**Background**

Workers on our kitting line lift and carry 15 kg crates by hand all shift, in places no hoist can reach. The plant's automation team wants a full-body powered exoskeleton. It is worn over work clothes, helps the arms lift, and leads the weight of load and machine past the wearer's body to the floor. We will build and repair it ourselves.

**Goals**

- Bear 15 kg shared by both hands: lastingly with level forearms, and for a few seconds at arm's length.
- Follow the arms at 120 degrees a second at the shoulder and 150 at the elbow.
- Bear load and machine on the floor while the wearer stands, walks, and squats to a right angle at the knees.
- Run 1.7 hours at a mean 100 W from a 25.2 V pack, which suits our chargers. The pack is changed without tools.
- Give each hand a stop that it can reach while strapped in, and an attendant walking behind another, to ISO 13850. A stop must not drop the load.

**Constraints**

- At most 20 kg, boots included.
- Pass our 1,100 mm gates with the elbows held 15 degrees out.
- Fit wearers 1,720 to 1,850 mm tall in boots. Our lace-up boots, size 43 for the first sets, may be altered.
- Indoors, 5 to 35 °C, with dust and sweat.
- Ten a year, at about €30,000 each in parts and labour.
- Our precision machine shop makes it. There is no money for moulds or dies, and two fitters do all the assembly.

**Design reasoning**

**What 15 kg asks of the joints**

Each hand takes 7.5 kg, or 73.6 N. I place the grip 322 mm from the elbow, 342 mm with the wrist rest set furthest out, and the elbow 270 mm below the shoulder.

- Level forearms: 73.6 x 0.342 = 25.2 N m at elbow and shoulder, for as long as the carry lasts.
- Arm's length: 73.6 x 0.627 = 46 N m at the shoulder with the upper arm also set longest, 15 mm out, and about 51 with the arm's own weight, for seconds.
- Legs: 16.8 kg of machine and 15 kg of load make 312 N on one leg, or 156 N on each of two.

**Power in the arms, locks in the legs**

Powered knees are the obvious choice. In a right-angled squat the line from hip to ankle passes 298 mm from the knee, so each knee must hold 156 x 0.298 = 46.5 N m. The reducer that suits the arms is rated at 28 N m. Knees would need larger drives, two more drivers, and current merely to stand still. That spends both the battery and the €30,000.

Instead a locking gas spring sits behind each knee. It is rigid in compression to 2 kN. Its lever is 37 mm at 18 degrees of bend and 40 mm at 90, so it holds 74 and 80 N m; one leg standing at 18 degrees asks 312 x 0.061 = 19. A small solenoid on the rod's end frees it for the swing and for squatting down. An override valve always lets it lengthen, so the wearer can rise. The lock saves the current for standing; squatting down and rising under load still need a drive beside it. Hips and ankles are free pivots with stops.

In a straight leg the spring's tube passes 17.9 mm behind the knee's pivot. A full rim on the knee's tongue would reach nearly 22 mm and land on the tube before the knee met its stop. So the tongue is cut flat at 17 mm, and the knee's stop pin stands 17 mm from the pivot, against 20.5 in the hips, which keeps the stop's face below the flat.

**Turning about the wearer's shoulder**

The frame runs up behind the back, 147 mm behind the shoulder joint. With one upright pivot there, turning the arm 45 degrees would carry the drive 2 x 147 x sin 22.5° = 113 mm off the shoulder. Three upright pivots a side, joined by two 135 mm links, let the arm turn about the wearer's own joint. They also take up his width without a setting. A fourth pivot gives abduction.

These pivots carry the arm's whole moment. At full reach straight ahead, at the middle settings, the load hangs 0.755 m from the first: 56 N m, about 65 with the arm, and 98 if a step adds half. Bushes 12 mm long and 34 mm apart then see 2.9 kN, or 20 MPa on 12 x 12 mm. The 14 mm tongue used in the legs would put its bushes 9 mm apart, at more than six times the pressure. So there are eight wide pivots behind the shoulders and six narrow ones in the legs, all on 12 mm stainless pins.

**Four drives from one set of parts**

All four use one size of short-cup strain wave gear, with the same hub, centring plug, 40 x 51 x 5 crossed roller bearing, seal and encoder. Ten machines then need forty of each, the gears in two ratios, which helps the price.

- Shoulder: a flat 0.3 N m motor at 160 to 1 and 70% efficiency gives 33.6 N m. The gear's 28 N m is the rating, and the peak is 62. At 120 degrees a second the motor turns at 3,200 rpm.
- Elbow: the same motor at 120 to 1 would give 25.2 N m, which leaves nothing for the forearm's own weight. At 160 to 1 it would have to turn at 4,000 rpm. A bought 40 x 78 mm motor of 0.32 N m gives 26.9 N m at 3,000 rpm. It stands out sideways, which the gates allow.

The load passes about 100 mm beside the shoulder's bearing, a tilt of 7 N m. Two 5 mm dowels on a 32 mm circle carry the peak torque: 62 / 0.032 = 1,940 N each. The upper arm plate is 7 x 44 mm. At its length slots the peak gives 62,000 / 1,529 = 41 MPa.

**Lengths that set with one bolt**

Spine, thigh and shank are 25.4 mm tubes sliding in 31.75 mm ones, with an acetal liner and holes every 10 mm. Legs set 40 mm shorter or 60 longer, the spine 40 shorter or 30 longer. The arm slides in slots, the wrist rest in steps. The tubes are sawn 7075. Welding would spoil that alloy's temper, so fixed joints are plugged or socketed and cross-bolted, and all but the ankle plug's are bonded.

**Made without moulds or dies**

Links, forks and arm plates are milled from 7075, which keeps them slim. The two frame nodes are milled 6061, and the hip frame is bent 6061 tube. Hubs, shafts and pivot pins are turned in stainless 303. Shells, cuffs, boxes and pods are PA12, printed from powder: curved left and right pieces cost no tooling. The boot bracket is laser-cut and bent steel, 4.76 mm thick, because with the heel raised the strut hangs on the heel's screws. Webbing, cloth and foam are cut and sewn.

**Stops for strapped hands**

One button at a hip cannot serve both hands, since the far arm would have to pass through the trunk. Each hip fork therefore carries a button on its front, turned 30 degrees toward the hand. A third sits behind the right hip for the attendant, with the start and knee release buttons. All heads stand 14 mm above their collars.

Two loops run through all three buttons. Each opens its own switch in the drive rail and disables all four drivers. The drivers then short the motor windings, so the load sinks slowly. Holding brakes would add mass and cost to every drive.

**Leads across moving joints**

The drivers sit on the back box, which keeps their weight off the arms. One 9 mm loom an arm hangs in a bight to the shoulder bracket, then parts into leads that loop over the drive. Leads that pass a tube's length setting lie in waves or bows, with slack for the longest hole.

**Two fitters, bench by bench**

Frame first, then each leg from the hip fork down, the attendant's stop, the arms, and last the back box, battery and belt. Drives, legs and boots are built on the bench and brought in whole. A driver box's hood lifts off over its plugged leads, and a zip in each leg sleeve opens over the length bolt.

**Check against the brief**

- 15 kg with level forearms: not shown, about 26 N m with the forearm's own weight, against 26.9 at the elbow and 28 at the shoulder. The elbow's margin is thin and rests on an assumed 70% efficiency: its lasting torque must be measured at 35 °C, and a stronger motor chosen if it falls short.
- Arm's length: met for seconds, about 51 N m against a 62 N m peak.
- 120 and 150 degrees a second: to be tested under load.
- Weight to the floor: met at the knees, standing and held at a 90 degree squat, by the sums above; the hip frame's fatigue under every step has to be worked out. Missed while squatting down and rising, when the knees get only the springs' 60 N; walking is to be tested. Each knee needs a drive beside its lock that runs free in the swing and gives 172 x 0.319 = 55 N m in the squat, for a machine grown to 20 kg and legs set longest; a stop in mid-squat must let the lock catch the knee at once. The drive's mass, with the arm brakes' against the 2.2 kg left, its draw and its cost have to be worked out. The free hips also leave the load's forward moment, 147 x 0.324 = 48 N m in a carry and 147 x 0.609 = 90 at arm's length, to the wearer's trunk, and on one leg 312 x 0.226 = 71 sideways. That is a miss too: springs or drives at the hip pivots that carry both moments have to be worked out. Past about 105 degrees the locked knee would no longer hold its share, so its stop stands at 100: 2,000 x 0.034 = 68 N m there, against 172 x 0.346 = 60 on the longest legs.
- 1.7 hours at 100 W: not shown even for the machine as modelled. 25.2 x 8 x 0.85 / 100 = 1.7 leaves nothing to spare, and the 0.85 is assumed. A run at 5 °C on an aged pack must prove it, or the pack must grow. Knee drives, any hip drives and brake coils will draw on the same 100 W, so that mean must be reckoned again.
- Battery without tools: met, by a latch and a plug outside the box.
- Stops and ISO 13850: missed as long as a cuff can trip a hip button; the rest is to be tested. The hand must be drawn back to reach its button.
- No dropped load: missed. The load sinks; it is not held. Each arm motor needs a holding brake after all, one that grips without power and that the wearer can let go by hand while his arms are held. Its torque, its room on each motor and its hand release have to be worked out.
- 20 kg: met without the knee drives, the hips' springs or drives and the arm brakes, to be worked out with them. The budget is 16.8 kg; adding up the pieces gives about 17.8.
- 1,100 mm gates: met. 205 + 172.5 cos 15° + 270 sin 15° = 441 mm a side, and about 925 mm in all with motor edges and lead loops.
- Stature: met on length, since legs take about half of any change from 1,780 mm. Below about 1,700 mm the hip pivots sit too high.
- Boots: met, with the heel cut for bracket and insert.
- 5 to 35 °C, dust and sweat: missed at the power board, otherwise to be tested. The back box has open vents, so its boards need a protective coating. The power board cannot bear both arms' peak current for long, so it must be sized for all that its fuse lets through; that fuse, now 30 A, must be chosen anew with the current of the knee drives and any hip drives, and the board's copper and switches worked out from it.
- €30,000: not costed; parts and labour have to be priced before release. Shared drive parts, stock tube and printed shells serve it; the knee drives, the hips' springs or drives and the arm brakes add to it.
- Ten a year, no moulds or dies, two fitters: met in the choice of processes; assembly time is to be tested, and how you replace a bonded tube in a repair is still to be settled.

Without power the knees straighten but do not bend, so the wearer walks stiff-legged. Knee release needs the attendant. Either may make him fall, so safe release is missed: each hip needs a guarded lever, cabled to its spring's release pin. The lever's place and the cable's way past the solenoid have to be worked out. An arm hanging back must come forward or out before it straightens, or its cuff meets the hip stop and may trip it; that button must move clear of the cuff and stay within the hand's reach, and where it can do both has to be worked out.

Two points stay open. Start needs the attendant, and you have yet to say whether one is always there. A thigh swung fully inward brushes the belt's loose end, which needs a keeper.

The model below doesn't have the knee drives, the hips' springs or drives, the arm brakes, the hip levers, the hip buttons' new place, the belt's keeper, the boards' coating, or the new fuse and the power board to suit it. Its release waits for them all.

design.py (build123d, millimetres) builds the pieces and their assembly, and ends with product, the parts list, where each made piece names the folder of its shop programs. Part 1 of 6:

FILE: design.py
"""Full-body load-assist exoskeleton: two arms with powered shoulder and elbow, on a back frame and two passive legs."""
import math
from bisect import bisect
from functools import cache
from itertools import accumulate

from build123d import *


# ---- Skeleton. Each link's frame, left side, standing: x outward, y backward, z up.
HIP_X = 238
HIP_LINK, HIP_LINK_OFFSET = 70, 12  # abduction pivot above and inside the flexion pivot
THIGH, SHANK, ANKLE_Z = 435, 420, 75
KNEE_BACK = 6  # straight, the knee lies behind the load line and rests on its stop; bent, its locked gas spring bears the load
HIP_FORK, HIP_FORK_LEAN = 44, 28  # from the hip frame's tube down to the abduction pivot
SPINE_Y, SPINE = 165, 350  # behind the hips; from hip frame to shoulder node
NAPE_X, GIRDLE_LINK = 50, 135  # three upright pivots a side let the arm turn about the wearer's own shoulder, and take up his width
SWIVEL_LINK, SWIVEL_BACK = 39, 42  # the swivel stands inside and behind the abduction pivot, clear of his back when the arm turns out
YOKE_OUT, YOKE_FORWARD = 62, 125  # round the shoulder
UPPER_ARM, GRIP = 270, 82  # the grip lies so far beyond the wrist strap
# The elbow's angles are those of the wearer's forearm: at 0 his arm is straight and the drive is on its stop.
RANGES = {"girdle": (0, 90), "girdle fold": (10, 160), "swivel": (-140, 50), "abduction": (-30, 90), "shoulder": (-35, 135), "elbow": (0, 118),
          "hip abduction": (-12, 20), "hip": (-30, 120), "hip rotation": (-25, 25), "knee": (0, 100), "ankle": (-35, 35), "ankle roll": (-20, 20)}
KNEE_POSE, ARM_TURN = 18, {"left": 19, "right": 32}
SHOULDER_AT = {"left": (206, 18), "right": (195, 16)}  # the wearer's shoulders: out from the spine, and behind the hips
POSE = {"left": {"abduction": 15, "shoulder": -14, "elbow": 84, "hip abduction": 1, "hip": 18, "hip rotation": 0, "knee": KNEE_POSE},
        "right": {"abduction": 16, "shoulder": -14, "elbow": 89, "hip abduction": -2, "hip": -1, "hip rotation": 0, "knee": KNEE_POSE}}

# ---- Shop standards
EDGE = 0.3  # broken edges and lead-ins of turned pieces
LEAD_IN = 0.4  # of milled bores and plugs
FIT = 0.02  # comes off a spigot
TIGHT = 0.01  # comes off the seat of a bearing that is pressed in
PITCH = {2.5: 0.45, 3: 0.5, 4: 0.7, 5: 0.8, 6: 1.0, 10: 1.5}
CLEAR = {2.5: 2.9, 3: 3.4, 4: 4.5, 5: 5.5}
COUNTERSINK = 9  # for M4
INSERT_LENGTH = {3: 4, 4: 6}

# ---- Passive pivots: six narrow ones in the legs; eight wide ones behind the shoulders, which bear the load's moment
PIN_D, PIN_HEAD, PIN_HEAD_H, PIN_THREAD, PIN_PITCH, PIN_THREAD_L, PIN_RELIEF, PIN_RELIEF_W, PIN_SOCKET = 12, 18, 2, 10, 1, 7.5, 8.5, 1.6, 5
PIN_PLAY, PIN_WASHER = 0.03, (10.1, 16, 1)  # the pin is ground to f7
BUSH_D, BUSH_FLANGE, BUSH_WALL = 14, 20, 1  # wrapped bushes ISO 3547, in H7 bores
TONGUE_T, TONGUE_R, TONGUE_NECK = 14, 23, 26
FORK_PLAY, FORK_W, EAR_R, THROAT_R, FORK_ROOT = 2 * BUSH_WALL + 0.15, 28.55, 16, 6.5, 47
NARROW = dict(size="Narrow", bush=7, tongue=TONGUE_T, rim=TONGUE_R, throat=31, fork=FORK_W, stop=28, stop_at=20.5)
KNEE = dict(NARROW, stop_at=17)  # further in, so that the stop's face lies below the flat that clears the gas spring
WIDE = dict(size="Wide", bush=12, tongue=44, rim=18, throat=26.5, fork=FORK_W + 30, stop=60, stop_at=16)
STOP_D, STOP_PAD, STOP_PAD_BORE, STOP_PLAY = 5, 8, 4.97, 0.3
DOWEL_TIGHT, DOWEL_FREE = STOP_D - 0.02, STOP_D + 0.02  # reamed holes for hardened m6 pins
COLLAR_FROM, COLLAR_TO = 30, 36
FORK_MOUTH, GIRDLE_WEB, GIRDLE_ROOT, GIRDLE_WAIST, GIRDLE_NECK_R, SWIVEL_WEB, SWIVEL_NECK_R = (2.5, 0.6), 14, 35, 42, 10, 10.5, 4.2
GIRDLE_WINDOW, GIRDLE_WINDOWS, GIRDLE_CRANK = (33, 22), (39.5, 79.5), 12.5  # the outer link is cranked, so that it folds close to the inner one

# ---- Hip rotation: the thigh strut turns on a journal of the hip tongue. Lengths run down from the hip
JOURNAL_D, JOURNAL_BUSH, JOURNAL_PLAY, JOURNAL_TAP, JOURNAL_WASHER = 16, 12, 0.1, 12, (5.3, 22, 2)
NECK_D, NECK_FROM, NECK_TO, NECK_FLANGE, NECK_HOLLOW, NECK_STOP, NECK_WINDOW_H = 28, COLLAR_TO + BUSH_WALL, 82, 6, 24.4, 60, 6
THIGH_TOP = 86  # where the thigh's tube begins

# ---- Telescopic tubes
OUTER_D, OUTER_WALL, INNER_D, INNER_WALL = 31.75, 1.5, 25.4, 2
OUTER_PLUG, INNER_PLUG = 28.5, 21.15
PLUG_L, PLUG_BOLTS, PLUG_HOLLOW = 34, (10, 24), 18
BOLT_HOLE = 5.3
LINER_L, LINER_LIP, LINER_BORE, LINER_BOLT = 50, 2, 25.6, 14
ADJUST_PITCH = 10
THIGH_WAVES, SHANK_WAVES, BATTERY_BOW = (16, range(100, 251, 50)), (10, range(170, 321, 30)), 40  # leads that pass a length setting lie in waves or a bow, for its longest hole
THIGH_OUTER, THIGH_INNER, SHANK_OUTER, SHANK_INNER = 195, 190, 260, 136
SPINE_OUTER, SPINE_INNER = 200, 245
NAPE_FLOOR, NAPE_BOLTS, NAPE_MOUNT = 25, (13, -7), (18.5, -19)  # above the middle of the shoulder node
HIP_BEND_R, HIP_TUBE_GAP = 76, 2
NODE_W, NODE_T, NODE_LOW, NODE_HIGH, NODE_NECK, NODE_FLOOR = 84, 38, 20, 60, 44, 20
NODE_BOLTS, NODE_SPINE_BOLTS, NODE_MOUNT, NODE_PLAY = (13, 33), (30, 50), (26, 27), 0.15

# ---- Knee spring and ankle
GAS_UP, GAS_BACK, GAS_DOWN, GAS_LOW_BACK = 39, 27, COLLAR_TO + SHANK_OUTER - LINER_BOLT, 30  # its pins, from the knee and in the knee's plane
GAS_STROKE, GAS_ROD, GAS_TUBE, GAS_BODY, GAS_ROOM, GAS_END, GAS_PITCH, GAS_NUT = 85, 8, 19, 160, 45, 14, 1, (13, 4)
KNEE_FLAT = GAS_BACK - GAS_TUBE / 2 - 0.5  # the knee tongue ends so far behind its pivot, clear of the spring's tube in a straight leg
RELEASE_L, RELEASE_W, RELEASE_WINDOW, RELEASE_PIN = 60, 26, (12.5, 49), (3, 3.2)  # the head on the rod's end, measured from its eye; the pin that stands out of the rod
SOLENOID, SOLENOID_AT, SOLENOID_SCREWS, SOLENOID_TAP, SOLENOID_PLAY, PLUNGER, PLUNGER_STROKE = (30, 20, 26), 30, (-8, 8), 4, 0.1, (11, 19), 0.4
GAS_LENGTH = GAS_END + GAS_BODY + GAS_STROKE + GAS_NUT[1] + RELEASE_L
GAS_EYE, GAS_EYE_W, GAS_PIN, GAS_PIN_L, GAS_LUG_R, GAS_SLOT, ANCHOR_D, ANCHOR_L = 14, 12, 6, 24, 8, 12.4, 38, 20
ROD_END_B, ROD_END_C, ROD_END_HEAD, ROD_END_BALL, ROD_END_H, ROD_END_TL, ROD_END_NECK = 14, 10.5, 26, 19.05, 43, 20, 15
ANKLE_ROD, STRUT_END, ANKLE_PLUG_LIP = 70, 78, 3  # the shank tube ends this far above the ankle
ANKLE_PLUG_L, ANKLE_PLUG_BOLT = 36, 28
CLEVIS_W, CLEVIS_L, CLEVIS_GAP, CLEVIS_TOP, CLEVIS_FLOOR, CLEVIS_CORNER = 24, 34, 18, 7, 14, 3.4  # the rod end's head meets a cheek at the end of its roll
CLEVIS_TAIL, CLEVIS_WAIST, CLEVIS_SCREWS = (8, 20, 55), 27, (34, 45)  # thick, wide and how far below the ankle
ANKLE_SWING = math.radians(RANGES["ankle"][1])
CLEVIS_POCKET = round((ROD_END_NECK + 2 * CLEVIS_TOP * math.sin(ANKLE_SWING)) / math.cos(ANKLE_SWING) + 0.1, 1)  # its neck meets the pocket's ends
BRACKET_T, BRACKET_W, BRACKET_FOOT, BRACKET_Z, BRACKET_BEND = 4.76, 46, 86, 6, 7  # with the heel raised it carries the strut on the heel's screws alone
ANKLE_PIN_D = 8
BOOT_IN = 76  # the boot's middle inside the ankle pivot
HEEL_HOLE, HEEL_SCREWS, HEEL_INSERT, HEEL_RUBBER = 6, ((-54, -12), (-54, 12), (-96, -12), (-96, 12)), (66, 46, 7.94), 6
FOOT_SENSOR, FOOT_SENSORS, FOOT_LEAD, FOOT_ROOM = (25, 1), (-38, 130), 2, (220, 56, 32)  # under heel and ball, inside the boot

# ---- Drives. z runs outward along the axis from the inner face of the arm plate. Insides
PLATE_T, OUTPUT_T, OUTPUT_GAP, BEARING_Z = 7, 6, 3, 4.5  # the plate takes half the width of the bearing, the gear housing the other
ARM_X = YOKE_OUT + OUTPUT_T + OUTPUT_GAP
GEAR = dict(od=70, w=6, pcd=62, n=12, length=14, pd=50.8, boss=32, boss_t=2, bore=16, bpcd=24, bolts=8, screw=4, cam=5.2, hub=15, hub_l=4, shaft=8)  # short cup, size 20
DRIVE = dict(bearing=(40, 51, 5), seal=(42, 48, 4), ring=73, out_pcd=32, spigot=10, stop_r=30)  # alike at shoulder and elbow
CUP_Z, CUP_ROOM, COVER_SEAT, PILOT_L = 11.5, 52.4, 30.5, 2.8  # gear housing and cover each take half of the circular spline; one ring of screws clamps all three to the plate
SPLINE_TOP = CUP_Z + GEAR["length"]
SPLINE_Z, GENERATOR_Z = SPLINE_TOP - GEAR["w"], SPLINE_TOP - GEAR["cam"] - GEAR["hub_l"]
SHOULDER_STOP, ELBOW_STOP = 45, sum(RANGES["elbow"]) / 2  # each stop pin stands midway between two of the ring's screws
SHOULDER = dict(DRIVE, ratio=160, ring_phase=0, front=-1, stop_angle=SHOULDER_STOP, groove=[90 + SHOULDER_STOP + a for a in RANGES["shoulder"]])
ELBOW = dict(DRIVE, ratio=120, ring_phase=15, front=1, stop_angle=ELBOW_STOP, groove=[180 - ELBOW_STOP, 180 + ELBOW_STOP])
DRIVE_STOP_D, DRIVE_STOP_L, DRIVE_STOP_SUNK, BUFFER_D, BUFFER_L, GUARD_T = 6, 14, 0.6, 9, 7, 3
OUTPUT_R, STOP_GROOVE = DRIVE["ring"] / 2, 4.9  # the stop runs in a blind groove of the link's eye, shut at the rim and toward the wearer
OUTPUT_SCREWS, CUP_PHASE = (45, 90, 135, 225, 270, 315), 22.5
OUTPUT_DOWEL_L, KEY_D, KEY_L, KEY_ANGLE = 10, 3, 10, 165  # two dowels carry the torque from hub to link; a third clocks the gear housing on its plate
BEARING_NIP = 0.02  # on both rings: the gear housing's foot and the hub's top are faced to suit their bearing, then drawn down hard on arm plate and plug
ENCODER_RIM, ENCODER_T, ENCODER_AIR, READER_L, READER_W, READER_SCREW = 3, 2.5, 0.4, 18, 13, (14.5, 3.5)
READER_FOOT, READER_PIN, READER_PIN_D, READER_PIN_L = (7, 1), (5.5, 4), 2.5, 6  # the screws' heads lie below its top, and two pins set its air gap
STATOR_D, STATOR_STACK, STATOR_BORE, STATOR_Z, WINDING, ROTOR_BORE, ROTOR_OVER, AIR_GAP = 50, 8, 30, 30.5, 3.5, 22, 1, 0.5
ROTOR_BEARING, ROTOR_BEARING_Z, SNAP_GROOVE, SNAP_LIP = (8, 16, 5), 29.5, (16.8, 1.3), 2.5
SNAP_Z = ROTOR_BEARING_Z + 2 * ROTOR_BEARING[2]
BELL_RIM, BELL_D, BELL_END_D, BELL_FLOOR, BELL_TOP, BELL_POCKET, LEAD_R = 29, 55, 48, 43.5, 46.5, 6.4, 18.5
GROMMET_HOLE, ROTOR_TAP, SPINDLE_TAP, GAUGE_AT = 6, 6.5, 9, 64
ORING_BORE, ORING, ORING_ROOM = 53, 1.5, 1.2  # one on each face of the circular spline
MOTOR_D, MOTOR_L, MOTOR_PILOT, MOTOR_PCD, MOTOR_TAP, MOTOR_PLATE_Z = 40, 78, 22, 31, 6.5, 27.7

# ---- Arms
ARM_W, UPPER_PLATE_L, LOWER_PLATE_L = 44, 192, 140
LAP_SCREWS, LAP_Y, LAP_SLOT = (138, 170), 14, (129, 185)  # from the shoulder
SHELL_SCREWS = (164, 200)
YOKE_H, YOKE_LEG_T, YOKE_END, YOKE_SCREWS, YOKE_SCREW_Z = 2 * WIDE["rim"], 12, 80, (50, 71), 10
YOKE_DOWELS, DOWEL_L = (47, 74), 16  # they carry the shoulder's torque
LOOM_D, ARM_LOOM_D, MOTOR_LEAD, CLIP_T, CLIP_REACH, CLIP_TAP = 6, 9, 4, 1, 5, 5
YOKE_CLIP, RIM_CLIP = (51, 30), 105  # screws of the loom's clips: x and z on the bracket, angle on the arm plate's rim
FOREARM_W, FOREARM_TIP_W, FOREARM_TAPER, FOREARM_L = 26, 18, (104, 136), 248
CUFF_SCREWS, BARREL_SCREWS, SLIDER_SCREWS, SLIDER_STEPS = (77, 95), (146, 164), (200, 220), 2  # the slider is set so many holes either way
LIMB_IN, LIMB_UP, LIMB_R = 61, 6, (41, 32)  # the wearer's forearm lies inside the link; its radius under the barrel's tail and nose
CUFF_R, CUFF_UP, CUFF_WALL, CUFF_CORNER, CUFF_TO, CUFF_PAD, CUFF_PAD_W, CUFF_PAD_LIP, CUFF_BAND_W = 52, 28, 3, 8, 131, 6, 27, 3, 20
CUFF_START, CUFF_ARC, CUFF_CLEAR = 125, 260, 56  # it is open below, and cut back so far from the upper arm's axis when the elbow is shut
BARREL, BARREL_CORNER, BARREL_NOSE, BARREL_WALL, BARREL_AT, BARREL_TILT = (70, 56, 98), 26, 18, 2.5, (108, 42, 43), 10  # wide, high, long; the middle of its tail
BARREL_RINGS, BARREL_RING_W, BARREL_RING_T, MUSCLE_AT = (46, 57, 68), 6, 1.21, (125, 42, 58)
WRIST_AT, WRIST_IN, WRIST_D, WRIST_STRAP_W, WRIST_TURN, REST_T, REST_ARC, FOOT_T = 240, 52, 62, 38, 15, 6, 116, 9
SHELL_IN, SHELL_R, SHELL_WALL, SHELL_FROM, SHELL_TO = 70, 58, 3, 78, 226
SHELL_FINGER = (203, 23, 135)  # the lower front one: its middle, its width, and the degrees that it reaches round the arm
BAND_AT, WEBBING_W, WEBBING_T = 105, 50, 1.5
TAPE_T, PULL_TAB = 1, 18  # hook and loop close every arm strap; a pull on its bare end opens it
BAND_LAP, BAND_HOOK, BAND_LOOP = 110, (45, 110), (5, 150)  # degrees from a band's inner end: its girth is set either way with all the hooks in the loops
BOARD_T, BOARD_R, BOARD_HOLE, SOCKET_RISE = 1.6, 3, 3.2, 2.8
DRIVER_BOARD, DRIVER_HOLES = (72, 46), (64, 38)
DRIVER_SOCKETS = {"supply in": (-36, 7.4), "supply out": (-36, -7.4), "motor": (36, 6.5), "Hall": (36, -8.3),
                  "bus in": (-21.5, -23), "bus out": (-8.5, -23), "encoder": (4, -23), "gauge": (15, -23), "grasp": (24, -23)}
DRIVER_PLUGS, LEAD_SLOT, PLUG_H, PLUG_BAY = {"supply in": 11, "supply out": 11, "motor": 13.5, "Hall": 12}, 4.5, 6.2, 6  # these plugs pass the wall; the others lie in a bay, and only their leads do
DRIVER_BOX_AT, DRIVER_BOX_SCREW, LID_EAR = (50, -8), 17, (128, -18)  # on the back box's lid, with the clip of each arm's loom beside it
BOX_WALL, BOSS_H, DRIVER_SPACER, DRIVER_ROOM, SPOT_FACE, STANDOFF_THREAD, LID_POST = 2, 7, 15, 12, 0.6, 6, 3.5
LOOM_PLUG, LOOM_PLUGS, LEAD_TIE, TIE_W, TIE_T, THIGH_LEAD = (22, 16, 13), (150, 181), 218, 3.6, 1, 4

# ---- Back unit
BACK_BOX, BACK_WALL, BACK_BOX_DROP, BACK_STANDOFF, LID_RIB = (190, 130, 42), 2.5, 106, 13, 9
POWER_BOARD, POWER_HOLES, POWER_AT = (100, 84), (92, 76), (-31, -16.5)  # its battery socket ends flush with the box, and is plugged from outside
CONTROL_BOARD, CONTROL_HOLES, CONTROL_AT = (60, 84), (52, 76), (54, 14)
BATTERY_SOCKET, LOOM_SOCKETS, SWITCH_SOCKET, STOP_SOCKET = (-26, -48), {"left": (-26, 33), "right": (2, 33)}, (32, 34), (32, -32)
LINK_SOCKETS, THIGH_SOCKETS = ((44, 14), (-24, -16.5)), {"left": (-11, -30), "right": (9, -30)}
POD_SOCKET, BATTERY_LEAD_X, BATTERY_PORT = (20, -17), POWER_AT[0] + BATTERY_SOCKET[0], (17, 11.4)
ENTRY, ENTRY_L, ENTRY_LIP, LOOM_ENTRY, LOW_ENTRIES = 14, 14, 2, 30, (-16, 16, 60, -38, 38)  # finished leads are laid into notches in the rim, in slit grommets that the lid shuts
ENTRY_Z = BACK_BOX[2] - ENTRY / 2
BATTERY, CRADLE_WALL, CRADLE_PLAY, CRADLE_FLOOR, BARB = (156, 82, 47), 3, 0.4, -20, 2.2
CRADLE_H, CRADLE_MOUTH, CRADLE_GUIDE, LATCH_W, LATCH_L = 66, 2, 16, 24, 38
BACK_PAD, LUMBAR_PAD, LUMBAR_RISE, PAD_T, PAD_STANDOFF = (200, 150), (170, 104), 16, 12, 14
POD, POD_WALL, POD_FLOOR, POD_R, POD_AT, POD_DOWN, POD_FEET, POD_SADDLE = (60, 42, 43), 3, 4.5, 4, 112, 28, (-7, 7), (20, 30, 1.5)
POD_COLLAR, STOP_HOLE, STOP_BODY, STOP_TABS, STOP_TAB_GRID = (36, 13), 16.2, 15, 20, (6, 8)  # a stop button's whole head stands above its collar
POD_BUTTON, POD_BUTTON_Y, POD_BUTTON_Z, POD_LAMP, POD_LAMP_AT = 12, 2, {"Knee release button": 16, "Start button": 34}, 5, (-12, 24)
BUTTON_THREAD_L, BUTTON_DEPTH, BUTTON_TABS, BUTTON_PANEL, BUTTON_NUT = 12, 18, 23, 2, 3

# ---- The wearer's stop buttons: one for each hand, on the front of the hip fork behind it
HIP_POD_TURN, HIP_POD_DIP = 30, 10  # outward toward the hand, and down under the forearm's cuff
HIP_POD_L, HIP_POD_ROOM, HIP_POD_COLLAR, HIP_POD_PLAY, HIP_POD_LEAD, HIP_POD_FLAT, HIP_POD_INWARD = 28, 22, (34, 38), 0.3, 13, 10, 7
STOP_DISC = (STOP_HOLE, 33, 0.3)

# ---- Harness
BELT_SIZE, BELT_R, BELT_TILT, BELT_BACK, BELT_DROP = (372, 252), 100, 15, 132, 23
BUCKLE, BUCKLE_BAR, BUCKLE_BAR_X, BUCKLE_BAR_Z, BELT_TUCK = (78, 57, 10), 4, 35.5, 4, 4
BELT_TAILS, FOLD_R = ((58, 122), (108, 108)), 1.5  # right and left: how far each free end turns down at its fold, and its length from there
BELT_SCREWS = (124, 26)
WRAP_FROM, WRAP_H, WRAP_T, WRAP_SIZE, WRAP_CORNER, WRAP_STRAP_W, WRAP_STRAP_PITCH = 118, 168, 4, (188, 164), 42, 38, 82
WRAP_SCOOP = 26  # its upper edge dips at the groin, and passes the belt in a deep squat
WRAP_GAP, WRAP_TAIL, WRAP_LOOP, LADDER, LADDER_BAR, LADDER_BAR_X = 20, 45, 22, (30, 46, 6), 3, 11  # the gap in degrees
BLADE_T, BLADE_W, BLADE_TO, SADDLE_T, SENSOR = 1.21, 56, 276, 8, (30, 16, 6)
SLEEVE_T, SLEEVE_OUT, SLEEVE_COLLAR, SLEEVE_SEAM = 1, 3.5, 8, 0.4
ZIP_L, ZIP_TAPE, ZIP_COIL, ZIP_SLIDER = 220, (16, 0.6), (6, 1.8), (22, 8, 4)  # in the outer seam of each sleeve
# Each is a flat panel closed into a tube: inside radius, flat sides, middle behind the knee, and its ends down the leg from the knee
THIGH_SLEEVE = dict(r=26, flat=12, back=-6, span=(-315, -49))
GAITER = dict(r=27, flat=25, back=13.5, span=(-62, 110))  # stretch cloth round the knee
SHANK_SLEEVE = dict(GAITER, span=(GAITER["span"][1], SHANK - STRUT_END))

UP, DOWN = (Align.CENTER, Align.CENTER, Align.MIN), (Align.CENTER, Align.CENTER, Align.MAX)


# ================================================================ Modelling helpers
def section(x, y0, y1, z0, z1, n, mid, slope, side):
    """The outline across X at x: y0 to y1 wide at height mid, z0 to z1 high. n: 2 an ellipse, 3 full, 6 nearly square; (above, below) if they differ. Both halves lean in from mid by slope, the draft."""
    y, half, edges = (y0 + y1) / 2, (y1 - y0) / 2, []
    for high, power in zip((z1 - mid, z0 - mid), n if isinstance(n, tuple) else (n, n)):
        if abs(high) < 1e-6:
            edges.append(Edge.make_line((x, y1, mid), (x, y0, mid)))
            continue
        lean = min(slope * abs(high), 0.6 * half)
        turns = [k * math.pi / 400 for k in range(401)]
        rise = [abs(math.sin(t)) ** (2 / power) if 0 < k < 400 else 0 for k, t in enumerate(turns)]
        fine = [Vector(x, y + (half - lean * r) * math.copysign(abs(math.cos(t)) ** (2 / power), math.cos(t)), mid + high * r) for t, r in zip(turns, rise)]
        run = [0, *accumulate((b - a).length for a, b in zip(fine, fine[1:]))]
        spots = [(bisect(run, s := run[-1] * k / 12) - 1, s) for k in range(1, 12)]
        points = [fine[0], *(fine[i] + (fine[i + 1] - fine[i]) * ((s - run[i]) / (run[i + 1] - run[i])) for i, s in spots), fine[-1]]
        ways = [Vector(0, -lean, way * high).normalized() * (run[-1] / 12) for way in (1, -1)]
        edges.append(Edge.make_spline(points, ways, parameters=list(range(13)), scale=False))
    return Wire([edges[side < 0], Edge.make_line((x, y0, mid), (x, y1, mid))] if side else edges)


def rounded(s, depth, how):
    """Rows that close the end s over depth: a "dome", a barrel about "y" or "z" (which narrows at its tip, for draft), or "flat" with an edge of that radius."""
    x, y0, y1, z0, z1, n, mid = s
    y, out = (y0 + y1) / 2, []
    for f in (0.12, 0.2, 0.3, 0.4, 0.5, 0.6, 0.7, 0.8, 0.87, 0.93, 0.97, 0.99, 1):
        fy, fz = {"dome": (f, f), "y": (1, f), "z": (f, 1 - (1 - f) ** 4 * 1.3), "flat": (1, 1)}[how]
        edge = abs(depth) * (1 - f) * (how == "flat")
        out.append((x + depth * (1 - math.sqrt(1 - f * f)), y + (y0 - y) * fy + edge, y + (y1 - y) * fy - edge, mid + (z0 - mid) * fz + edge, mid + (z1 - mid) * fz - edge, n, mid))
    return out


def even(rows):
    """Rows at even steps, on curves that pass through the given ones and never overshoot them: a loft through uneven sections bulges."""
    flat = [(*r[:5], *(r[5] if isinstance(r[5], tuple) else (r[5], r[5])), r[6]) for r in rows]
    steps = [math.hypot(b[0] - a[0], max(abs(v - u) for u, v in zip(a[1:5], b[1:5]))) for a, b in zip(flat, flat[1:])]
    rates = [[(v - u) / h for u, v in zip(a, b)] for a, b, h in zip(flat, flat[1:], steps)]
    slopes = [rates[0], *([2 * p * q / (p + q) if p * q > 0 else 0 for p, q in zip(a, b)] for a, b in zip(rates, rates[1:])), rates[-1]]
    out, count = [], min(max(round(sum(steps) / 15), 20), 40)
    for i in range(count):
        s, k = i * sum(steps) / (count - 1), 0
        while k < len(steps) - 1 and s > steps[k]:
            s, k = s - steps[k], k + 1
        t, h = s / steps[k], steps[k]
        r = [(1 + 2 * t) * (1 - t) ** 2 * a + t * (1 - t) ** 2 * h * p + t * t * (3 - 2 * t) * b + t * t * (t - 1) * h * q for a, b, p, q in zip(flat[k], flat[k + 1], slopes[k], slopes[k + 1])]
        out.append((*r[:5], (r[5], r[6]), r[7]))
    return out


def laid(rows, wall, start, end, past):
    rows = [(*r[:5], r[5] if len(r) > 5 else 2.5, r[6] if len(r) > 6 else (r[3] + r[4]) / 2) for r in rows]
    if wall:
        slope = lambda k, i: (rows[min(k + 1, len(rows) - 1)][i] - rows[max(k - 1, 0)][i]) / (rows[min(k + 1, len(rows) - 1)][0] - rows[max(k - 1, 0)][0])
        rows = [(r[0], *(r[i] + wall * math.hypot(1, slope(k, i)) * (1 if i % 2 else -1) for i in range(1, 5)), *r[5:]) for k, r in enumerate(rows)]
    for way, how in ((1, start), (-1, end)):
        first, rest = (rows[0], rows[1:]) if way > 0 else (rows[-1], rows[-2::-1])
        first = (first[0] + way * (wall if how else -past * bool(wall)), *first[1:])
        rows = ((rounded(first, way * max(how[0] - wall, 1), how[1]) if how else [first]) + rest)[::way]
    return even(rows)


def body(rows, wall=0.0, start=None, end=None, side=0, past=1.0, draft=1.5, at=Plane.XY):
    """A smooth solid along X through rows (x, y0, y1, z0, z1, n, mid); n and mid may be left off; mid = z0 (a flat bottom) is for solid bodies with square or dome ends only.
    start, end: (depth, "dome", "y", "z" or "flat") closes that end inside the first or last x, round or with an edge radius, and the next row lies further in than depth; None cuts it square and leaves it open.
    With wall: the room inside, which runs past an open end. side: 1 or -1 gives only what lies above or below mid; a room then reaches 1 past it, so that a half shell is the one less the other. at: where X, Y and Z lie."""
    rows = [(*r[:6], r[6] - side * bool(wall)) for r in laid(rows, wall, start, end, past)]
    near = [(rows[max(k - 1, 0)], rows[min(k + 1, len(rows) - 1)]) for k in range(len(rows))]
    steep = [min(math.hypot(1, max(abs(b[1] - a[1]), abs(b[2] - a[2])) / (b[0] - a[0])), 4) for a, b in near]
    return Solid.make_loft([at * section(*r, math.tan(math.radians(draft)) * s, side) for r, s in zip(rows, steep)])


def polar(radius, angle):
    return radius * math.cos(math.radians(angle)), radius * math.sin(math.radians(angle))


def bore(d, depth):
    """A flat hole down from each current location."""
    Cylinder(d / 2, depth, align=DOWN, mode=Mode.SUBTRACT)


def seat(d, depth, lead_in=LEAD_IN):
    """A bore with a lead-in."""
    bore(d, depth)
    Cone(d / 2, d / 2 + lead_in, lead_in, align=DOWN, mode=Mode.SUBTRACT)


def tapped(d, depth):
    """A blind thread, with the tap drill two pitches deeper."""
    bore(d, depth)
    bore(d - PITCH[d], depth + 2 * PITCH[d])


def broken(profile):
    """A turned piece's (diameter, z) corners, outside first with z rising, as (r, z) with the outer corners chamfered. A third figure is that corner's own chamfer."""
    corners, points = [Vector(p[0] / 2, p[1]) for p in profile], []
    for k, here in enumerate(corners):
        come, go = (here - corners[k - 1]).normalized(), (corners[(k + 1) % len(corners)] - here).normalized()
        size = profile[k][2] if len(profile[k]) > 2 else EDGE
        points += [here - come * size, here + go * size] if size and here.X and come.cross(go).Z > 0.99 else [here]
    return [(p.X, p.Y) for p in points]


def half_section(profile):
    with BuildSketch(Plane.XZ) as sketch:
        Polygon(*broken(profile), align=None)
    return sketch.sketch


def ring(bore_d, outside, height):
    with BuildPart() as piece:
        Cylinder(outside / 2, height, align=UP)
        Hole(bore_d / 2)
    return piece.part


def mirrored(left):
    with BuildPart() as piece:
        add(left)
        mirror(about=Plane.XZ, mode=Mode.REPLACE)
    return piece.part


def strip_section(path, thickness):
    """The edge of a strip that starts along +x: (straight, inside radius, angle) in turn. A positive angle curls toward +z."""
    at, heading, skins = Vector(0, 0), 0, ([], [])
    for straight, radius, angle in path:
        ahead, inward = Vector(polar(straight, heading)), Vector(polar(1, heading + 90))
        reach = -radius if angle < 0 else radius + thickness
        centre = at + ahead + inward * reach
        for skin, depth in zip(skins, (0, thickness)):
            if straight:
                skin.append(Edge.make_line(at + inward * depth, at + ahead + inward * depth))
            if angle:
                skin.append(Edge.make_three_point_arc(*(centre + Vector(polar(reach - depth, heading - 90 + angle * f)) for f in (0, 0.5, 1))))
        heading += angle
        at = centre + Vector(polar(reach, heading - 90))
    ends = [Edge.make_line((0, 0), (0, thickness)), Edge.make_line(at, at + Vector(polar(thickness, heading + 90)))]
    return Plane.XZ * Face(Wire(skins[0] + skins[1] + ends))


def strip(path, thickness, width):
    with BuildPart() as piece:
        extrude(strip_section(path, thickness), width / 2, both=True)
    return piece.part


def capsule(points, radius):
    """A rounded finger or cord through points, added to the current piece."""
    for a, b in zip(points, points[1:]):
        add(Solid.make_cylinder(radius, (Vector(b) - Vector(a)).length, Plane(a, z_dir=Vector(b) - Vector(a))))
    with Locations(*points):
        Sphere(radius * 1.06)


# ================================================================ Passive pivots. The axis is z, a fork's root lies toward -x, a tongue's toward +x.
def stop_notch(radius, pin_d, first, last):
    """The arc in which a stop pin travels from one angle to the other."""
    spare = math.degrees(STOP_PLAY / radius)
    with BuildSketch() as notch:
        SlotArc(Edge.make_circle(radius, start_angle=first + spare, end_angle=last - spare), pin_d + 2 * STOP_PLAY)
    return notch.sketch


def tongue_cuts(kind, low, high):
    """The bore for both bushes, and the stop notch of a tongue that turns from low to high."""
    extrude(stop_notch(kind["stop_at"], STOP_PAD, 180 - high, 180 - low), kind["tongue"], both=True, mode=Mode.SUBTRACT)
    with Locations(*(Plane((0, 0, s * kind["tongue"] / 2), (1, 0, 0), (0, 0, s)) for s in (-1, 1))):
        seat(BUSH_D, kind["tongue"], BUSH_WALL)


def fork_cuts(kind, plane, ear=EAR_R):
    """Gap, pin hole and stop pin hole of a fork whose pivot frame is plane."""
    half = (kind["tongue"] + FORK_PLAY) / 2
    with BuildSketch(plane * Plane.XZ.location) as gap:
        RectangleRounded(2 * kind["throat"], 2 * half, THROAT_R)
        Polygon((ear - FORK_MOUTH[0], -half), (ear + FORK_MOUTH[0], -half - 2 * FORK_MOUTH[1]), (ear + FORK_MOUTH[0], half + 2 * FORK_MOUTH[1]), (ear - FORK_MOUTH[0], half), align=None)  # lead-in
    extrude(gap.sketch, 2 * TONGUE_R, both=True, mode=Mode.SUBTRACT)
    with Locations(plane.offset(kind["fork"] / 2)):
        seat(PIN_D, kind["fork"])
        with Locations((-kind["stop_at"], 0)):
            seat(DOWEL_TIGHT, kind["fork"])


def plug(plane, d):
    """A plug that rises from plane into a tube, with its bolt holes along the plane's x."""
    with Locations(plane):
        Cylinder(d / 2, PLUG_L - LEAD_IN, align=UP)
        with Locations((0, 0, PLUG_L)):
            Cone(d / 2, d / 2 - LEAD_IN, LEAD_IN, align=DOWN)
        with Locations(*((0, 0, z) for z in PLUG_BOLTS)):
            Cylinder(BOLT_HOLE / 2, d + 2, rotation=(0, 90, 0), mode=Mode.SUBTRACT)


def make_knee_fork():
    """With a clevis behind it for the locking spring."""
    with BuildPart() as fork:
        with BuildSketch() as outline:
            Circle(EAR_R)
            Rectangle(FORK_ROOT, 2 * EAR_R, align=(Align.MAX, Align.CENTER))
            SlotCenterPoint((-GAS_UP, GAS_BACK / 2), (-GAS_UP, GAS_BACK), 2 * GAS_LUG_R)
            fillet(outline.vertices().sort_by_distance((GAS_LUG_R - GAS_UP, EAR_R))[0], THROAT_R)
        extrude(amount=FORK_W / 2, both=True)
        plug(Plane((-FORK_ROOT, 0, 0), (0, 1, 0), (-1, 0, 0)), INNER_PLUG)
        fork_cuts(KNEE, Plane.XY)
        with Locations((-GAS_UP, GAS_BACK)):
            Box(2 * (GAS_LUG_R + THROAT_R), 2 * (GAS_BACK - EAR_R) + 1, GAS_SLOT, mode=Mode.SUBTRACT)
            with Locations((0, 0, FORK_W / 2)):
                seat(GAS_PIN - FIT, FORK_W)
    return fork.part


def girdle_link(low, high, crank=0):
    """A tongue at the origin and a fork parallel to it, joined by a deep web, which leaves the tongue so far off its middle."""
    web, waist, (ear_x, ear_y), rim = GIRDLE_WEB / 2, GIRDLE_LINK - GIRDLE_WAIST, polar(EAR_R, 102), WIDE["rim"]
    aside = crank * GIRDLE_WAIST / GIRDLE_LINK
    with BuildPart() as link:
        with BuildSketch() as plan:
            back = polar(rim, 90 - math.degrees(crank / GIRDLE_LINK)) if crank else (0, web)
            Polygon((0, crank - web), (waist, aside - web), (GIRDLE_LINK + ear_x, -ear_y), (GIRDLE_LINK + ear_x, ear_y), (waist, aside + web), back, align=None)
            fillet([v for v in plan.vertices() if abs(v.X - waist) < 0.01], FLARE_R)
            Circle(rim)
            fillet([v for v in plan.vertices() if rim / 2 < v.X < rim and abs(v.Y) > 0.01], GIRDLE_NECK_R)
            with Locations((GIRDLE_LINK, 0)):
                Circle(EAR_R)
        extrude(amount=WIDE["fork"] / 2, both=True)
        with Locations(*((GIRDLE_LINK - GIRDLE_ROOT, 0, s * WIDE["tongue"]) for s in (-1, 1))):
            Box(GIRDLE_LINK, 3 * rim, WIDE["tongue"], align=(Align.MAX, Align.CENTER, Align.CENTER), mode=Mode.SUBTRACT)
        with BuildSketch(Plane.XZ):
            with Locations(*((x, 0) for x in GIRDLE_WINDOWS)):
                RectangleRounded(*GIRDLE_WINDOW, THROAT_R)
        extrude(amount=rim, both=True, mode=Mode.SUBTRACT)
        fork_cuts(WIDE, Plane((GIRDLE_LINK, 0, 0), (1, 0, 0), (0, 0, 1)))
        tongue_cuts(WIDE, low, high)
    return link.part


def make_inner_girdle_link():
    return girdle_link(*RANGES["girdle"])


def make_outer_girdle_link():
    return girdle_link(-RANGES["girdle fold"][1], -RANGES["girdle fold"][0], GIRDLE_CRANK)


def make_hip_fork():
    with BuildPart() as fork:
        with BuildSketch():
            SlotCenterPoint((-HIP_FORK / 2, 0), (0, 0), 2 * EAR_R)
        extrude(amount=FORK_W / 2, both=True)
        plug(Plane((-HIP_FORK, 0, FORK_W / 2), polar(1, HIP_FORK_LEAN), (0, 0, 1)), INNER_PLUG)
        fork_cuts(NARROW, Plane.XY.rotated((180, 0, 0)))
    return fork.part


def make_hip_fork_right():
    return mirrored(make_hip_fork())


def tongue_blade(offset, collar, low, high, kind=NARROW):
    """Adds a tongue with a round collar, and gives the collar's face."""
    with BuildSketch() as blade:
        Circle(TONGUE_R)
        with Locations((0, offset)):
            Rectangle(COLLAR_FROM, 2 * EAR_R, align=(Align.MIN, Align.CENTER))
        fillet([v for v in blade.vertices() if 0 < v.X < TONGUE_R - 0.5], THROAT_R)
    extrude(blade.sketch, TONGUE_T / 2, both=True)
    shoulder = Plane((COLLAR_TO, offset, 0), (0, 0, 1), (1, 0, 0))
    with Locations(shoulder):
        Cylinder(collar / 2, COLLAR_TO - COLLAR_FROM, align=DOWN)
    tongue_cuts(kind, low, high)
    return shoulder


JOURNAL_END = NECK_TO + BUSH_WALL + JOURNAL_PLAY
NECK_BORE = JOURNAL_D + 2 * BUSH_WALL
NECK_WINDOW = round(NECK_D * math.sin(math.radians(RANGES["hip rotation"][1]) + math.asin(STOP_D / NECK_D)), 1)
THIGH_NECK = [(NECK_BORE, NECK_FROM, BUSH_WALL), (NECK_D, NECK_FROM, 1), (NECK_D, THIGH_TOP - NECK_FLANGE), (OUTER_D, THIGH_TOP - NECK_FLANGE, 1), (OUTER_D, THIGH_TOP), (OUTER_PLUG, THIGH_TOP),
              (OUTER_PLUG, THIGH_TOP + PLUG_L, 0.6), (NECK_HOLLOW, THIGH_TOP + PLUG_L), (NECK_HOLLOW, NECK_TO), (NECK_BORE, NECK_TO, BUSH_WALL)]


def make_hip_tongue(journal=JOURNAL_D - PIN_PLAY):
    with BuildPart() as tongue:
        shoulder = tongue_blade(KNEE_BACK, NECK_D, -RANGES["hip"][1], -RANGES["hip"][0])
        with Locations(shoulder):
            Cylinder(journal / 2, JOURNAL_END - COLLAR_TO - LEAD_IN, align=UP)
            with Locations((0, 0, JOURNAL_END - COLLAR_TO)):
                Cone(journal / 2, journal / 2 - LEAD_IN, LEAD_IN, align=DOWN)
                tapped(5, JOURNAL_TAP)
        with Locations((NECK_STOP, KNEE_BACK)):
            Hole(DOWEL_TIGHT / 2)
    return tongue.part


def make_thigh_neck():
    """Plugs the thigh's tube and turns on the hip tongue's journal; the ends of a cross pin travel in its two windows."""
    with BuildPart() as neck:
        revolve(half_section(THIGH_NECK))
        with BuildSketch(Plane.YZ):
            with Locations((0, NECK_STOP)):
                SlotOverall(NECK_WINDOW, NECK_WINDOW_H)
            with Locations(*((0, THIGH_TOP + z) for z in PLUG_BOLTS)):
                Circle(BOLT_HOLE / 2)
        extrude(amount=OUTER_D, both=True, mode=Mode.SUBTRACT)
    return neck.part


def make_knee_tongue():
    with BuildPart() as tongue:
        low, high = RANGES["knee"]
        shoulder = tongue_blade(-KNEE_BACK, OUTER_D, low, high, KNEE)
        extrude(stop_notch(KNEE["stop_at"] + STOP_PAD / 2, STOP_PAD, 180 - high, 180 - low), TONGUE_T, both=True, mode=Mode.SUBTRACT)  # opens the notch at the rim, where the pad comes in
        with Locations((0, KNEE_FLAT)):
            Box(2 * TONGUE_R, TONGUE_R, 2 * TONGUE_T, align=(Align.CENTER, Align.MIN, Align.CENTER), mode=Mode.SUBTRACT)
        plug(shoulder, OUTER_PLUG)
        with Locations(shoulder.offset(PLUG_L)):
            bore(PLUG_HOLLOW, PLUG_L - 2)
    return tongue.part


FLARE_FROM, FLARE_R = 28, 14


def make_hip_link():
    """A tongue at the origin, and a fork square to it."""
    length, offset, ear = HIP_LINK, HIP_LINK_OFFSET, HIP_LINK - NARROW["stop_at"]
    root, half, neck, cheek = length - NARROW["throat"] - 4, FORK_W / 2, TONGUE_NECK / 2, TONGUE_T / 2
    with BuildPart() as link:
        with BuildSketch() as front:
            Polygon((0, -neck - offset / 2), (root, offset - half), (length + EAR_R, offset - half),
                    (length + EAR_R, offset + half), (root, offset + half), (0, neck - offset / 2), align=None)
            fillet([v for v in front.vertices() if 1 < v.X < length], FLARE_R)
            Circle(TONGUE_R)
            fillet([v for v in front.vertices() if abs(math.hypot(v.X, v.Y) - TONGUE_R) < 0.01 and v.X > 0], THROAT_R)
        extrude(amount=TONGUE_R, both=True)
        with BuildSketch(Plane.XZ) as side:
            Polygon((-TONGUE_R - 1, -cheek), (FLARE_FROM, -cheek), (ear, -EAR_R), (length, -EAR_R),
                    (length, EAR_R), (ear, EAR_R), (FLARE_FROM, cheek), (-TONGUE_R - 1, cheek), align=None)
            fillet([v for v in side.vertices() if 1 < v.X < length - 1], FLARE_R)
            with Locations((length, 0)):
                Circle(EAR_R)
        extrude(amount=length, both=True, mode=Mode.INTERSECT)
        fork_cuts(NARROW, Plane((length, offset, 0), (1, 0, 0), (0, 1, 0)))
        tongue_cuts(NARROW, *(a - HIP_FORK_LEAN for a in RANGES["hip abduction"]))
    return link.part


def make_swivel_bracket():
    """An upright tongue at the origin; outside and ahead of it, the fork of the abduction pivot"""
    rim, root, front, rear = WIDE["rim"], SWIVEL_LINK - WIDE["throat"] - SWIVEL_WEB, -SWIVEL_BACK - WIDE["fork"] / 2, WIDE["fork"] / 2 - SWIVEL_BACK
    with BuildPart() as bracket:
        with BuildSketch() as plan:
            Polygon((root, front), (SWIVEL_LINK + EAR_R, front), (SWIVEL_LINK + EAR_R, rear), (root, rear), align=None)
            fillet(plan.vertices().sort_by_distance((root, front))[0], GIRDLE_NECK_R)
            Circle(rim)
            fillet([v for v in plan.vertices() if abs(math.hypot(v.X, v.Y) - rim) < 0.01 and v.Y < -1], SWIVEL_NECK_R)
        extrude(amount=EAR_R, both=True)
        with BuildSketch(Plane.XZ):
            SlotCenterPoint((0, 0), (SWIVEL_LINK, 0), 2 * EAR_R)
        extrude(amount=-front, both=True, mode=Mode.INTERSECT)
        Cylinder(rim, WIDE["tongue"])
        fork_cuts(WIDE, Plane((SWIVEL_LINK, -SWIVEL_BACK, 0), (1, 0, 0), (0, -1, 0)))
        tongue_cuts(WIDE, -RANGES["swivel"][1], -RANGES["swivel"][0])
    return bracket.part

@cache
def make_abduction_bracket():
    """Curves from the pivot behind the shoulder out and forward (+z) to the shoulder plate."""
    half, inner = WIDE["tongue"] / 2, YOKE_OUT - YOKE_LEG_T
    with BuildPart() as yoke:
        with BuildSketch(Plane.XZ) as plan:
            Polygon((-TONGUE_R - 1, -half), (26, -half), (YOKE_OUT, 28), (YOKE_OUT, YOKE_END), (inner, YOKE_END), (inner, 38), (34, half), (-TONGUE_R - 1, half), align=None)
            fillet([v for v in plan.vertices() if v.X > 0 and v.Y < YOKE_END - 1], FLARE_R)
        extrude(amount=TONGUE_R + 1, both=True)
        with BuildSketch():
            SlotCenterPoint((YOKE_OUT, 0), (0, 0), YOKE_H)
        extrude(amount=YOKE_END + 1, both=True, mode=Mode.INTERSECT)
        tongue_cuts(WIDE, *RANGES["abduction"])
        with Locations(*(Plane((YOKE_OUT, y, z), z_dir=(1, 0, 0)) for z in YOKE_SCREWS for y in (-YOKE_SCREW_Z, YOKE_SCREW_Z))):
            bore(5, YOKE_LEG_T)
        with Locations(*(Plane((YOKE_OUT, 0, z), z_dir=(1, 0, 0)) for z in YOKE_DOWELS)):
            seat(DOWEL_TIGHT, YOKE_LEG_T)
        with Locations(Plane((YOKE_CLIP[0], YOKE_H / 2, YOKE_CLIP[1]), z_dir=(0, 1, 0))):
            tapped(3, CLIP_TAP)
    return yoke.part


def make_abduction_bracket_right():
    return mirrored(make_abduction_bracket())


def pin_ends(kind):
    """Where the thread ends, where it starts, and where the shank ends: the nut's washer seats on it, so that the ears aren't drawn onto the bushes."""
    return -kind["fork"] - PIN_THREAD_L, -kind["fork"] - PIN_RELIEF_W, -kind["fork"]


def pin_profile(kind, journal=PIN_D - PIN_PLAY):
    tip, start, shank = pin_ends(kind)
    return [(0, tip), (PIN_THREAD, tip, 0.7), (PIN_THREAD, start, 0), (PIN_RELIEF, start), (PIN_RELIEF, shank),
            (journal, shank), (journal, 0), (PIN_HEAD, 0), (PIN_HEAD, PIN_HEAD_H, 0.6), (0, PIN_HEAD_H)]


def pivot_pin(kind):
    with BuildPart() as pin:
        revolve(half_section(pin_profile(kind)))
        with Locations((0, 0, PIN_HEAD_H)):
            bore(PIN_SOCKET, PIN_SOCKET + PIN_HEAD_H)
        with BuildSketch(Plane.XY.offset(PIN_HEAD_H)):
            RegularPolygon(PIN_SOCKET / 2, 6, major_radius=False)
        extrude(amount=-PIN_SOCKET, mode=Mode.SUBTRACT)
    return pin.part


def make_narrow_pivot_pin():
    return pivot_pin(NARROW)


def make_wide_pivot_pin():
    return pivot_pin(WIDE)


STOP_PAD_RING = [(STOP_PAD_BORE, 0), (STOP_PAD, 0), (STOP_PAD, TONGUE_T), (STOP_PAD_BORE, TONGUE_T)]


def make_stop_pad():
    with BuildPart() as pad:
        revolve(half_section(STOP_PAD_RING))
    return pad.part


# ================================================================ Tubes and frame
def tube(d, wall, length, across_x=(), across_y=()):
    with BuildPart() as piece:
        Cylinder(d / 2, length, align=UP)
        Hole(d / 2 - wall)
        for heights, turn in ((across_x, (0, 90, 0)), (across_y, (90, 0, 0))):
            for z in heights:
                with Locations((0, 0, z)):
                    Cylinder(BOLT_HOLE / 2, d + 2, rotation=turn, mode=Mode.SUBTRACT)
    return piece.part


def adjusting(set_at, shorter, longer):
    return [set_at + k * ADJUST_PITCH for k in range(-shorter, longer + 1)]


THIGH_SET = THIGH - FORK_ROOT - THIGH_TOP - THIGH_OUTER + LINER_BOLT  # the hole in use, from the inner tube's plugged end
SHANK_SET = SHANK - STRUT_END - COLLAR_TO - SHANK_OUTER + LINER_BOLT
SPINE_SET = SPINE + NAPE_FLOOR - NODE_FLOOR - SPINE_OUTER + LINER_BOLT
SPINE_BOLTS = [z - NODE_FLOOR for z in NODE_SPINE_BOLTS]


def make_thigh_outer_tube():
    return tube(OUTER_D, OUTER_WALL, THIGH_OUTER, PLUG_BOLTS, [THIGH_OUTER - LINER_BOLT])


def make_thigh_inner_tube():
    return tube(INNER_D, INNER_WALL, THIGH_INNER, across_y=[*PLUG_BOLTS, *adjusting(THIGH_SET, 3, 3)])


def make_shank_outer_tube():
    return tube(OUTER_D, OUTER_WALL, SHANK_OUTER, [*PLUG_BOLTS, SHANK_OUTER - LINER_BOLT])


def make_shank_inner_tube():
    return tube(INNER_D, INNER_WALL, SHANK_INNER, adjusting(SHANK_SET, 1, 3), [ANKLE_PLUG_BOLT])


def make_spine_outer_tube():
    return tube(OUTER_D, OUTER_WALL, SPINE_OUTER, [SPINE_OUTER - LINER_BOLT], SPINE_BOLTS)


def make_spine_inner_tube():
    return tube(INNER_D, INNER_WALL, SPINE_INNER, adjusting(SPINE_SET, 4, 3), [NAPE_FLOOR - y for y in NAPE_BOLTS])


TUBE_LINER = [(LINER_BORE, -LINER_L), (OUTER_PLUG, -LINER_L), (OUTER_PLUG, 0), (OUTER_D, 0), (OUTER_D, LINER_LIP), (LINER_BORE, LINER_LIP)]


def make_tube_liner():
    with BuildPart() as liner:
        revolve(half_section(TUBE_LINER))
        with Locations((0, 0, -LINER_BOLT)):
            Cylinder(CLEAR[5] / 2, OUTER_D, rotation=(90, 0, 0), mode=Mode.SUBTRACT)
    return liner.part


HIP_TUBE_X = HIP_X - HIP_LINK_OFFSET - polar(HIP_FORK, HIP_FORK_LEAN)[1]
HIP_TUBE_LEGS = (HIP_TUBE_X - HIP_TUBE_GAP - HIP_BEND_R, SPINE_Y - FORK_W / 2 - HIP_BEND_R)


def make_hip_frame_tube():
    """Half of the U round the back of the hips; the origin is the middle of the lumbar node"""
    end = FORK_W / 2 - SPINE_Y
    with BuildPart() as frame:
        with BuildLine():
            FilletPolyline((HIP_TUBE_GAP, 0), (HIP_TUBE_X, 0), (HIP_TUBE_X, end), radius=HIP_BEND_R)
        with BuildSketch(Plane.YZ.offset(HIP_TUBE_GAP)):
            Circle(INNER_D / 2)
            Circle(INNER_D / 2 - INNER_WALL, mode=Mode.SUBTRACT)
        sweep()
        with Locations(*((x, 0) for x in NODE_BOLTS), *((POD_AT + x, 0) for x in POD_FEET)):  # the stop button's pod fits either side
            Cylinder(BOLT_HOLE / 2, OUTER_D, rotation=(90, 0, 0), mode=Mode.SUBTRACT)
        with Locations(*((HIP_TUBE_X, end + y) for y in PLUG_BOLTS)):
            Cylinder(BOLT_HOLE / 2, OUTER_D, mode=Mode.SUBTRACT)
    return frame.part


def make_lumbar_node():
    """A tee: the cross tube runs along x, the spine leaves along +y"""
    with BuildPart() as tee:
        with BuildSketch() as outline:
            Polygon((-NODE_W / 2, -NODE_LOW), (NODE_W / 2, -NODE_LOW), (NODE_W / 2, NODE_LOW + 2), (NODE_NECK / 2, NODE_HIGH),
                    (-NODE_NECK / 2, NODE_HIGH), (-NODE_W / 2, NODE_LOW + 2), align=None)
            fillet(outline.vertices(), 3)
        extrude(amount=NODE_T / 2, both=True)
        with Locations(*(Plane((s * NODE_W / 2, 0, 0), (0, 1, 0), (s, 0, 0)) for s in (-1, 1))):
            seat(INNER_D + NODE_PLAY, NODE_W)
        with Locations(Plane((0, NODE_HIGH, 0), (1, 0, 0), (0, 1, 0))):
            seat(OUTER_D + NODE_PLAY, NODE_HIGH - NODE_FLOOR)
        with Locations(*((s * x, 0) for s in (-1, 1) for x in NODE_BOLTS), *((0, y) for y in NODE_SPINE_BOLTS)):
            Hole(BOLT_HOLE / 2)
        with Locations(*(Plane((s * NODE_MOUNT[0], NODE_MOUNT[1], face * NODE_T / 2), z_dir=(0, 0, face)) for s in (-1, 1) for face in (-1, 1))):
            tapped(5, 12)
    return tee.part


def make_shoulder_node():
    """A fork at each end of x, for the girdle links; the spine comes in from -y"""
    with BuildPart() as node:
        with BuildSketch(Plane.XZ):
            SlotCenterToCenter(2 * NAPE_X, NODE_T)
        extrude(amount=WIDE["fork"] / 2, both=True)
        for s in (-1, 1):
            fork_cuts(WIDE, Plane((s * NAPE_X, 0, 0), (s, 0, 0), (0, 1, 0)), NODE_T / 2)
        with Locations(Plane((0, -WIDE["fork"] / 2, 0), (1, 0, 0), (0, -1, 0))):
            seat(INNER_D + NODE_PLAY, WIDE["fork"] / 2 + NAPE_FLOOR)
        with Locations(*((0, y) for y in NAPE_BOLTS)):
            Hole(BOLT_HOLE / 2)
        with Locations(*(Plane((s * NAPE_MOUNT[0], NAPE_MOUNT[1], face * NODE_T / 2), z_dir=(0, 0, face)) for s in (-1, 1) for face in (-1, 1))):
            tapped(5, 12)
    return node.part


# ================================================================ Lower leg
ANCHOR_PIN = GAS_LOW_BACK + KNEE_BACK
ANKLE_PLUG = [(10, -ANKLE_PLUG_LIP, 0), (INNER_D, -ANKLE_PLUG_LIP, 0.8), (INNER_D, 0), (INNER_PLUG, 0), (INNER_PLUG, ANKLE_PLUG_L, 0.8), (10, ANKLE_PLUG_L, 0)]


def make_spring_anchor():
    """A ring on the shank tube, with a clevis toward +x for the locking spring; the length setting's bolt passes through it"""
    with BuildPart() as anchor:
        with BuildSketch() as outline:
            Circle(ANCHOR_D / 2)
            Rectangle(ANCHOR_PIN + GAS_LUG_R, GAS_PIN_L, align=(Align.MIN, Align.CENTER))
            fillet([v for v in outline.vertices() if 0 < v.X < ANCHOR_D / 2], THROAT_R)
            fillet(outline.vertices().group_by(Axis.X)[-1], 3)
            with Locations((ANCHOR_D / 2 + 1, 0)):
                RectangleRounded(ANCHOR_D, GAS_SLOT, 3.3, align=(Align.MIN, Align.CENTER), mode=Mode.SUBTRACT)
        extrude(amount=ANCHOR_L / 2, both=True)
        with Locations(*(Plane((0, 0, s * ANCHOR_L / 2), (1, 0, 0), (0, 0, s)) for s in (-1, 1))):
            seat(OUTER_D + NODE_PLAY, ANCHOR_L)
        for x, d in ((0, BOLT_HOLE), (ANCHOR_PIN, GAS_PIN - FIT)):
            with Locations((x, 0)):
                Cylinder(d / 2, ANCHOR_D + 2, rotation=(90, 0, 0), mode=Mode.SUBTRACT)
    return anchor.part


def make_ankle_plug():
    with BuildPart() as piece:
        revolve(half_section(ANKLE_PLUG))
        with Locations((0, 0, ANKLE_PLUG_BOLT)):
            Cylinder(BOLT_HOLE / 2, INNER_D, rotation=(90, 0, 0), mode=Mode.SUBTRACT)
    return piece.part
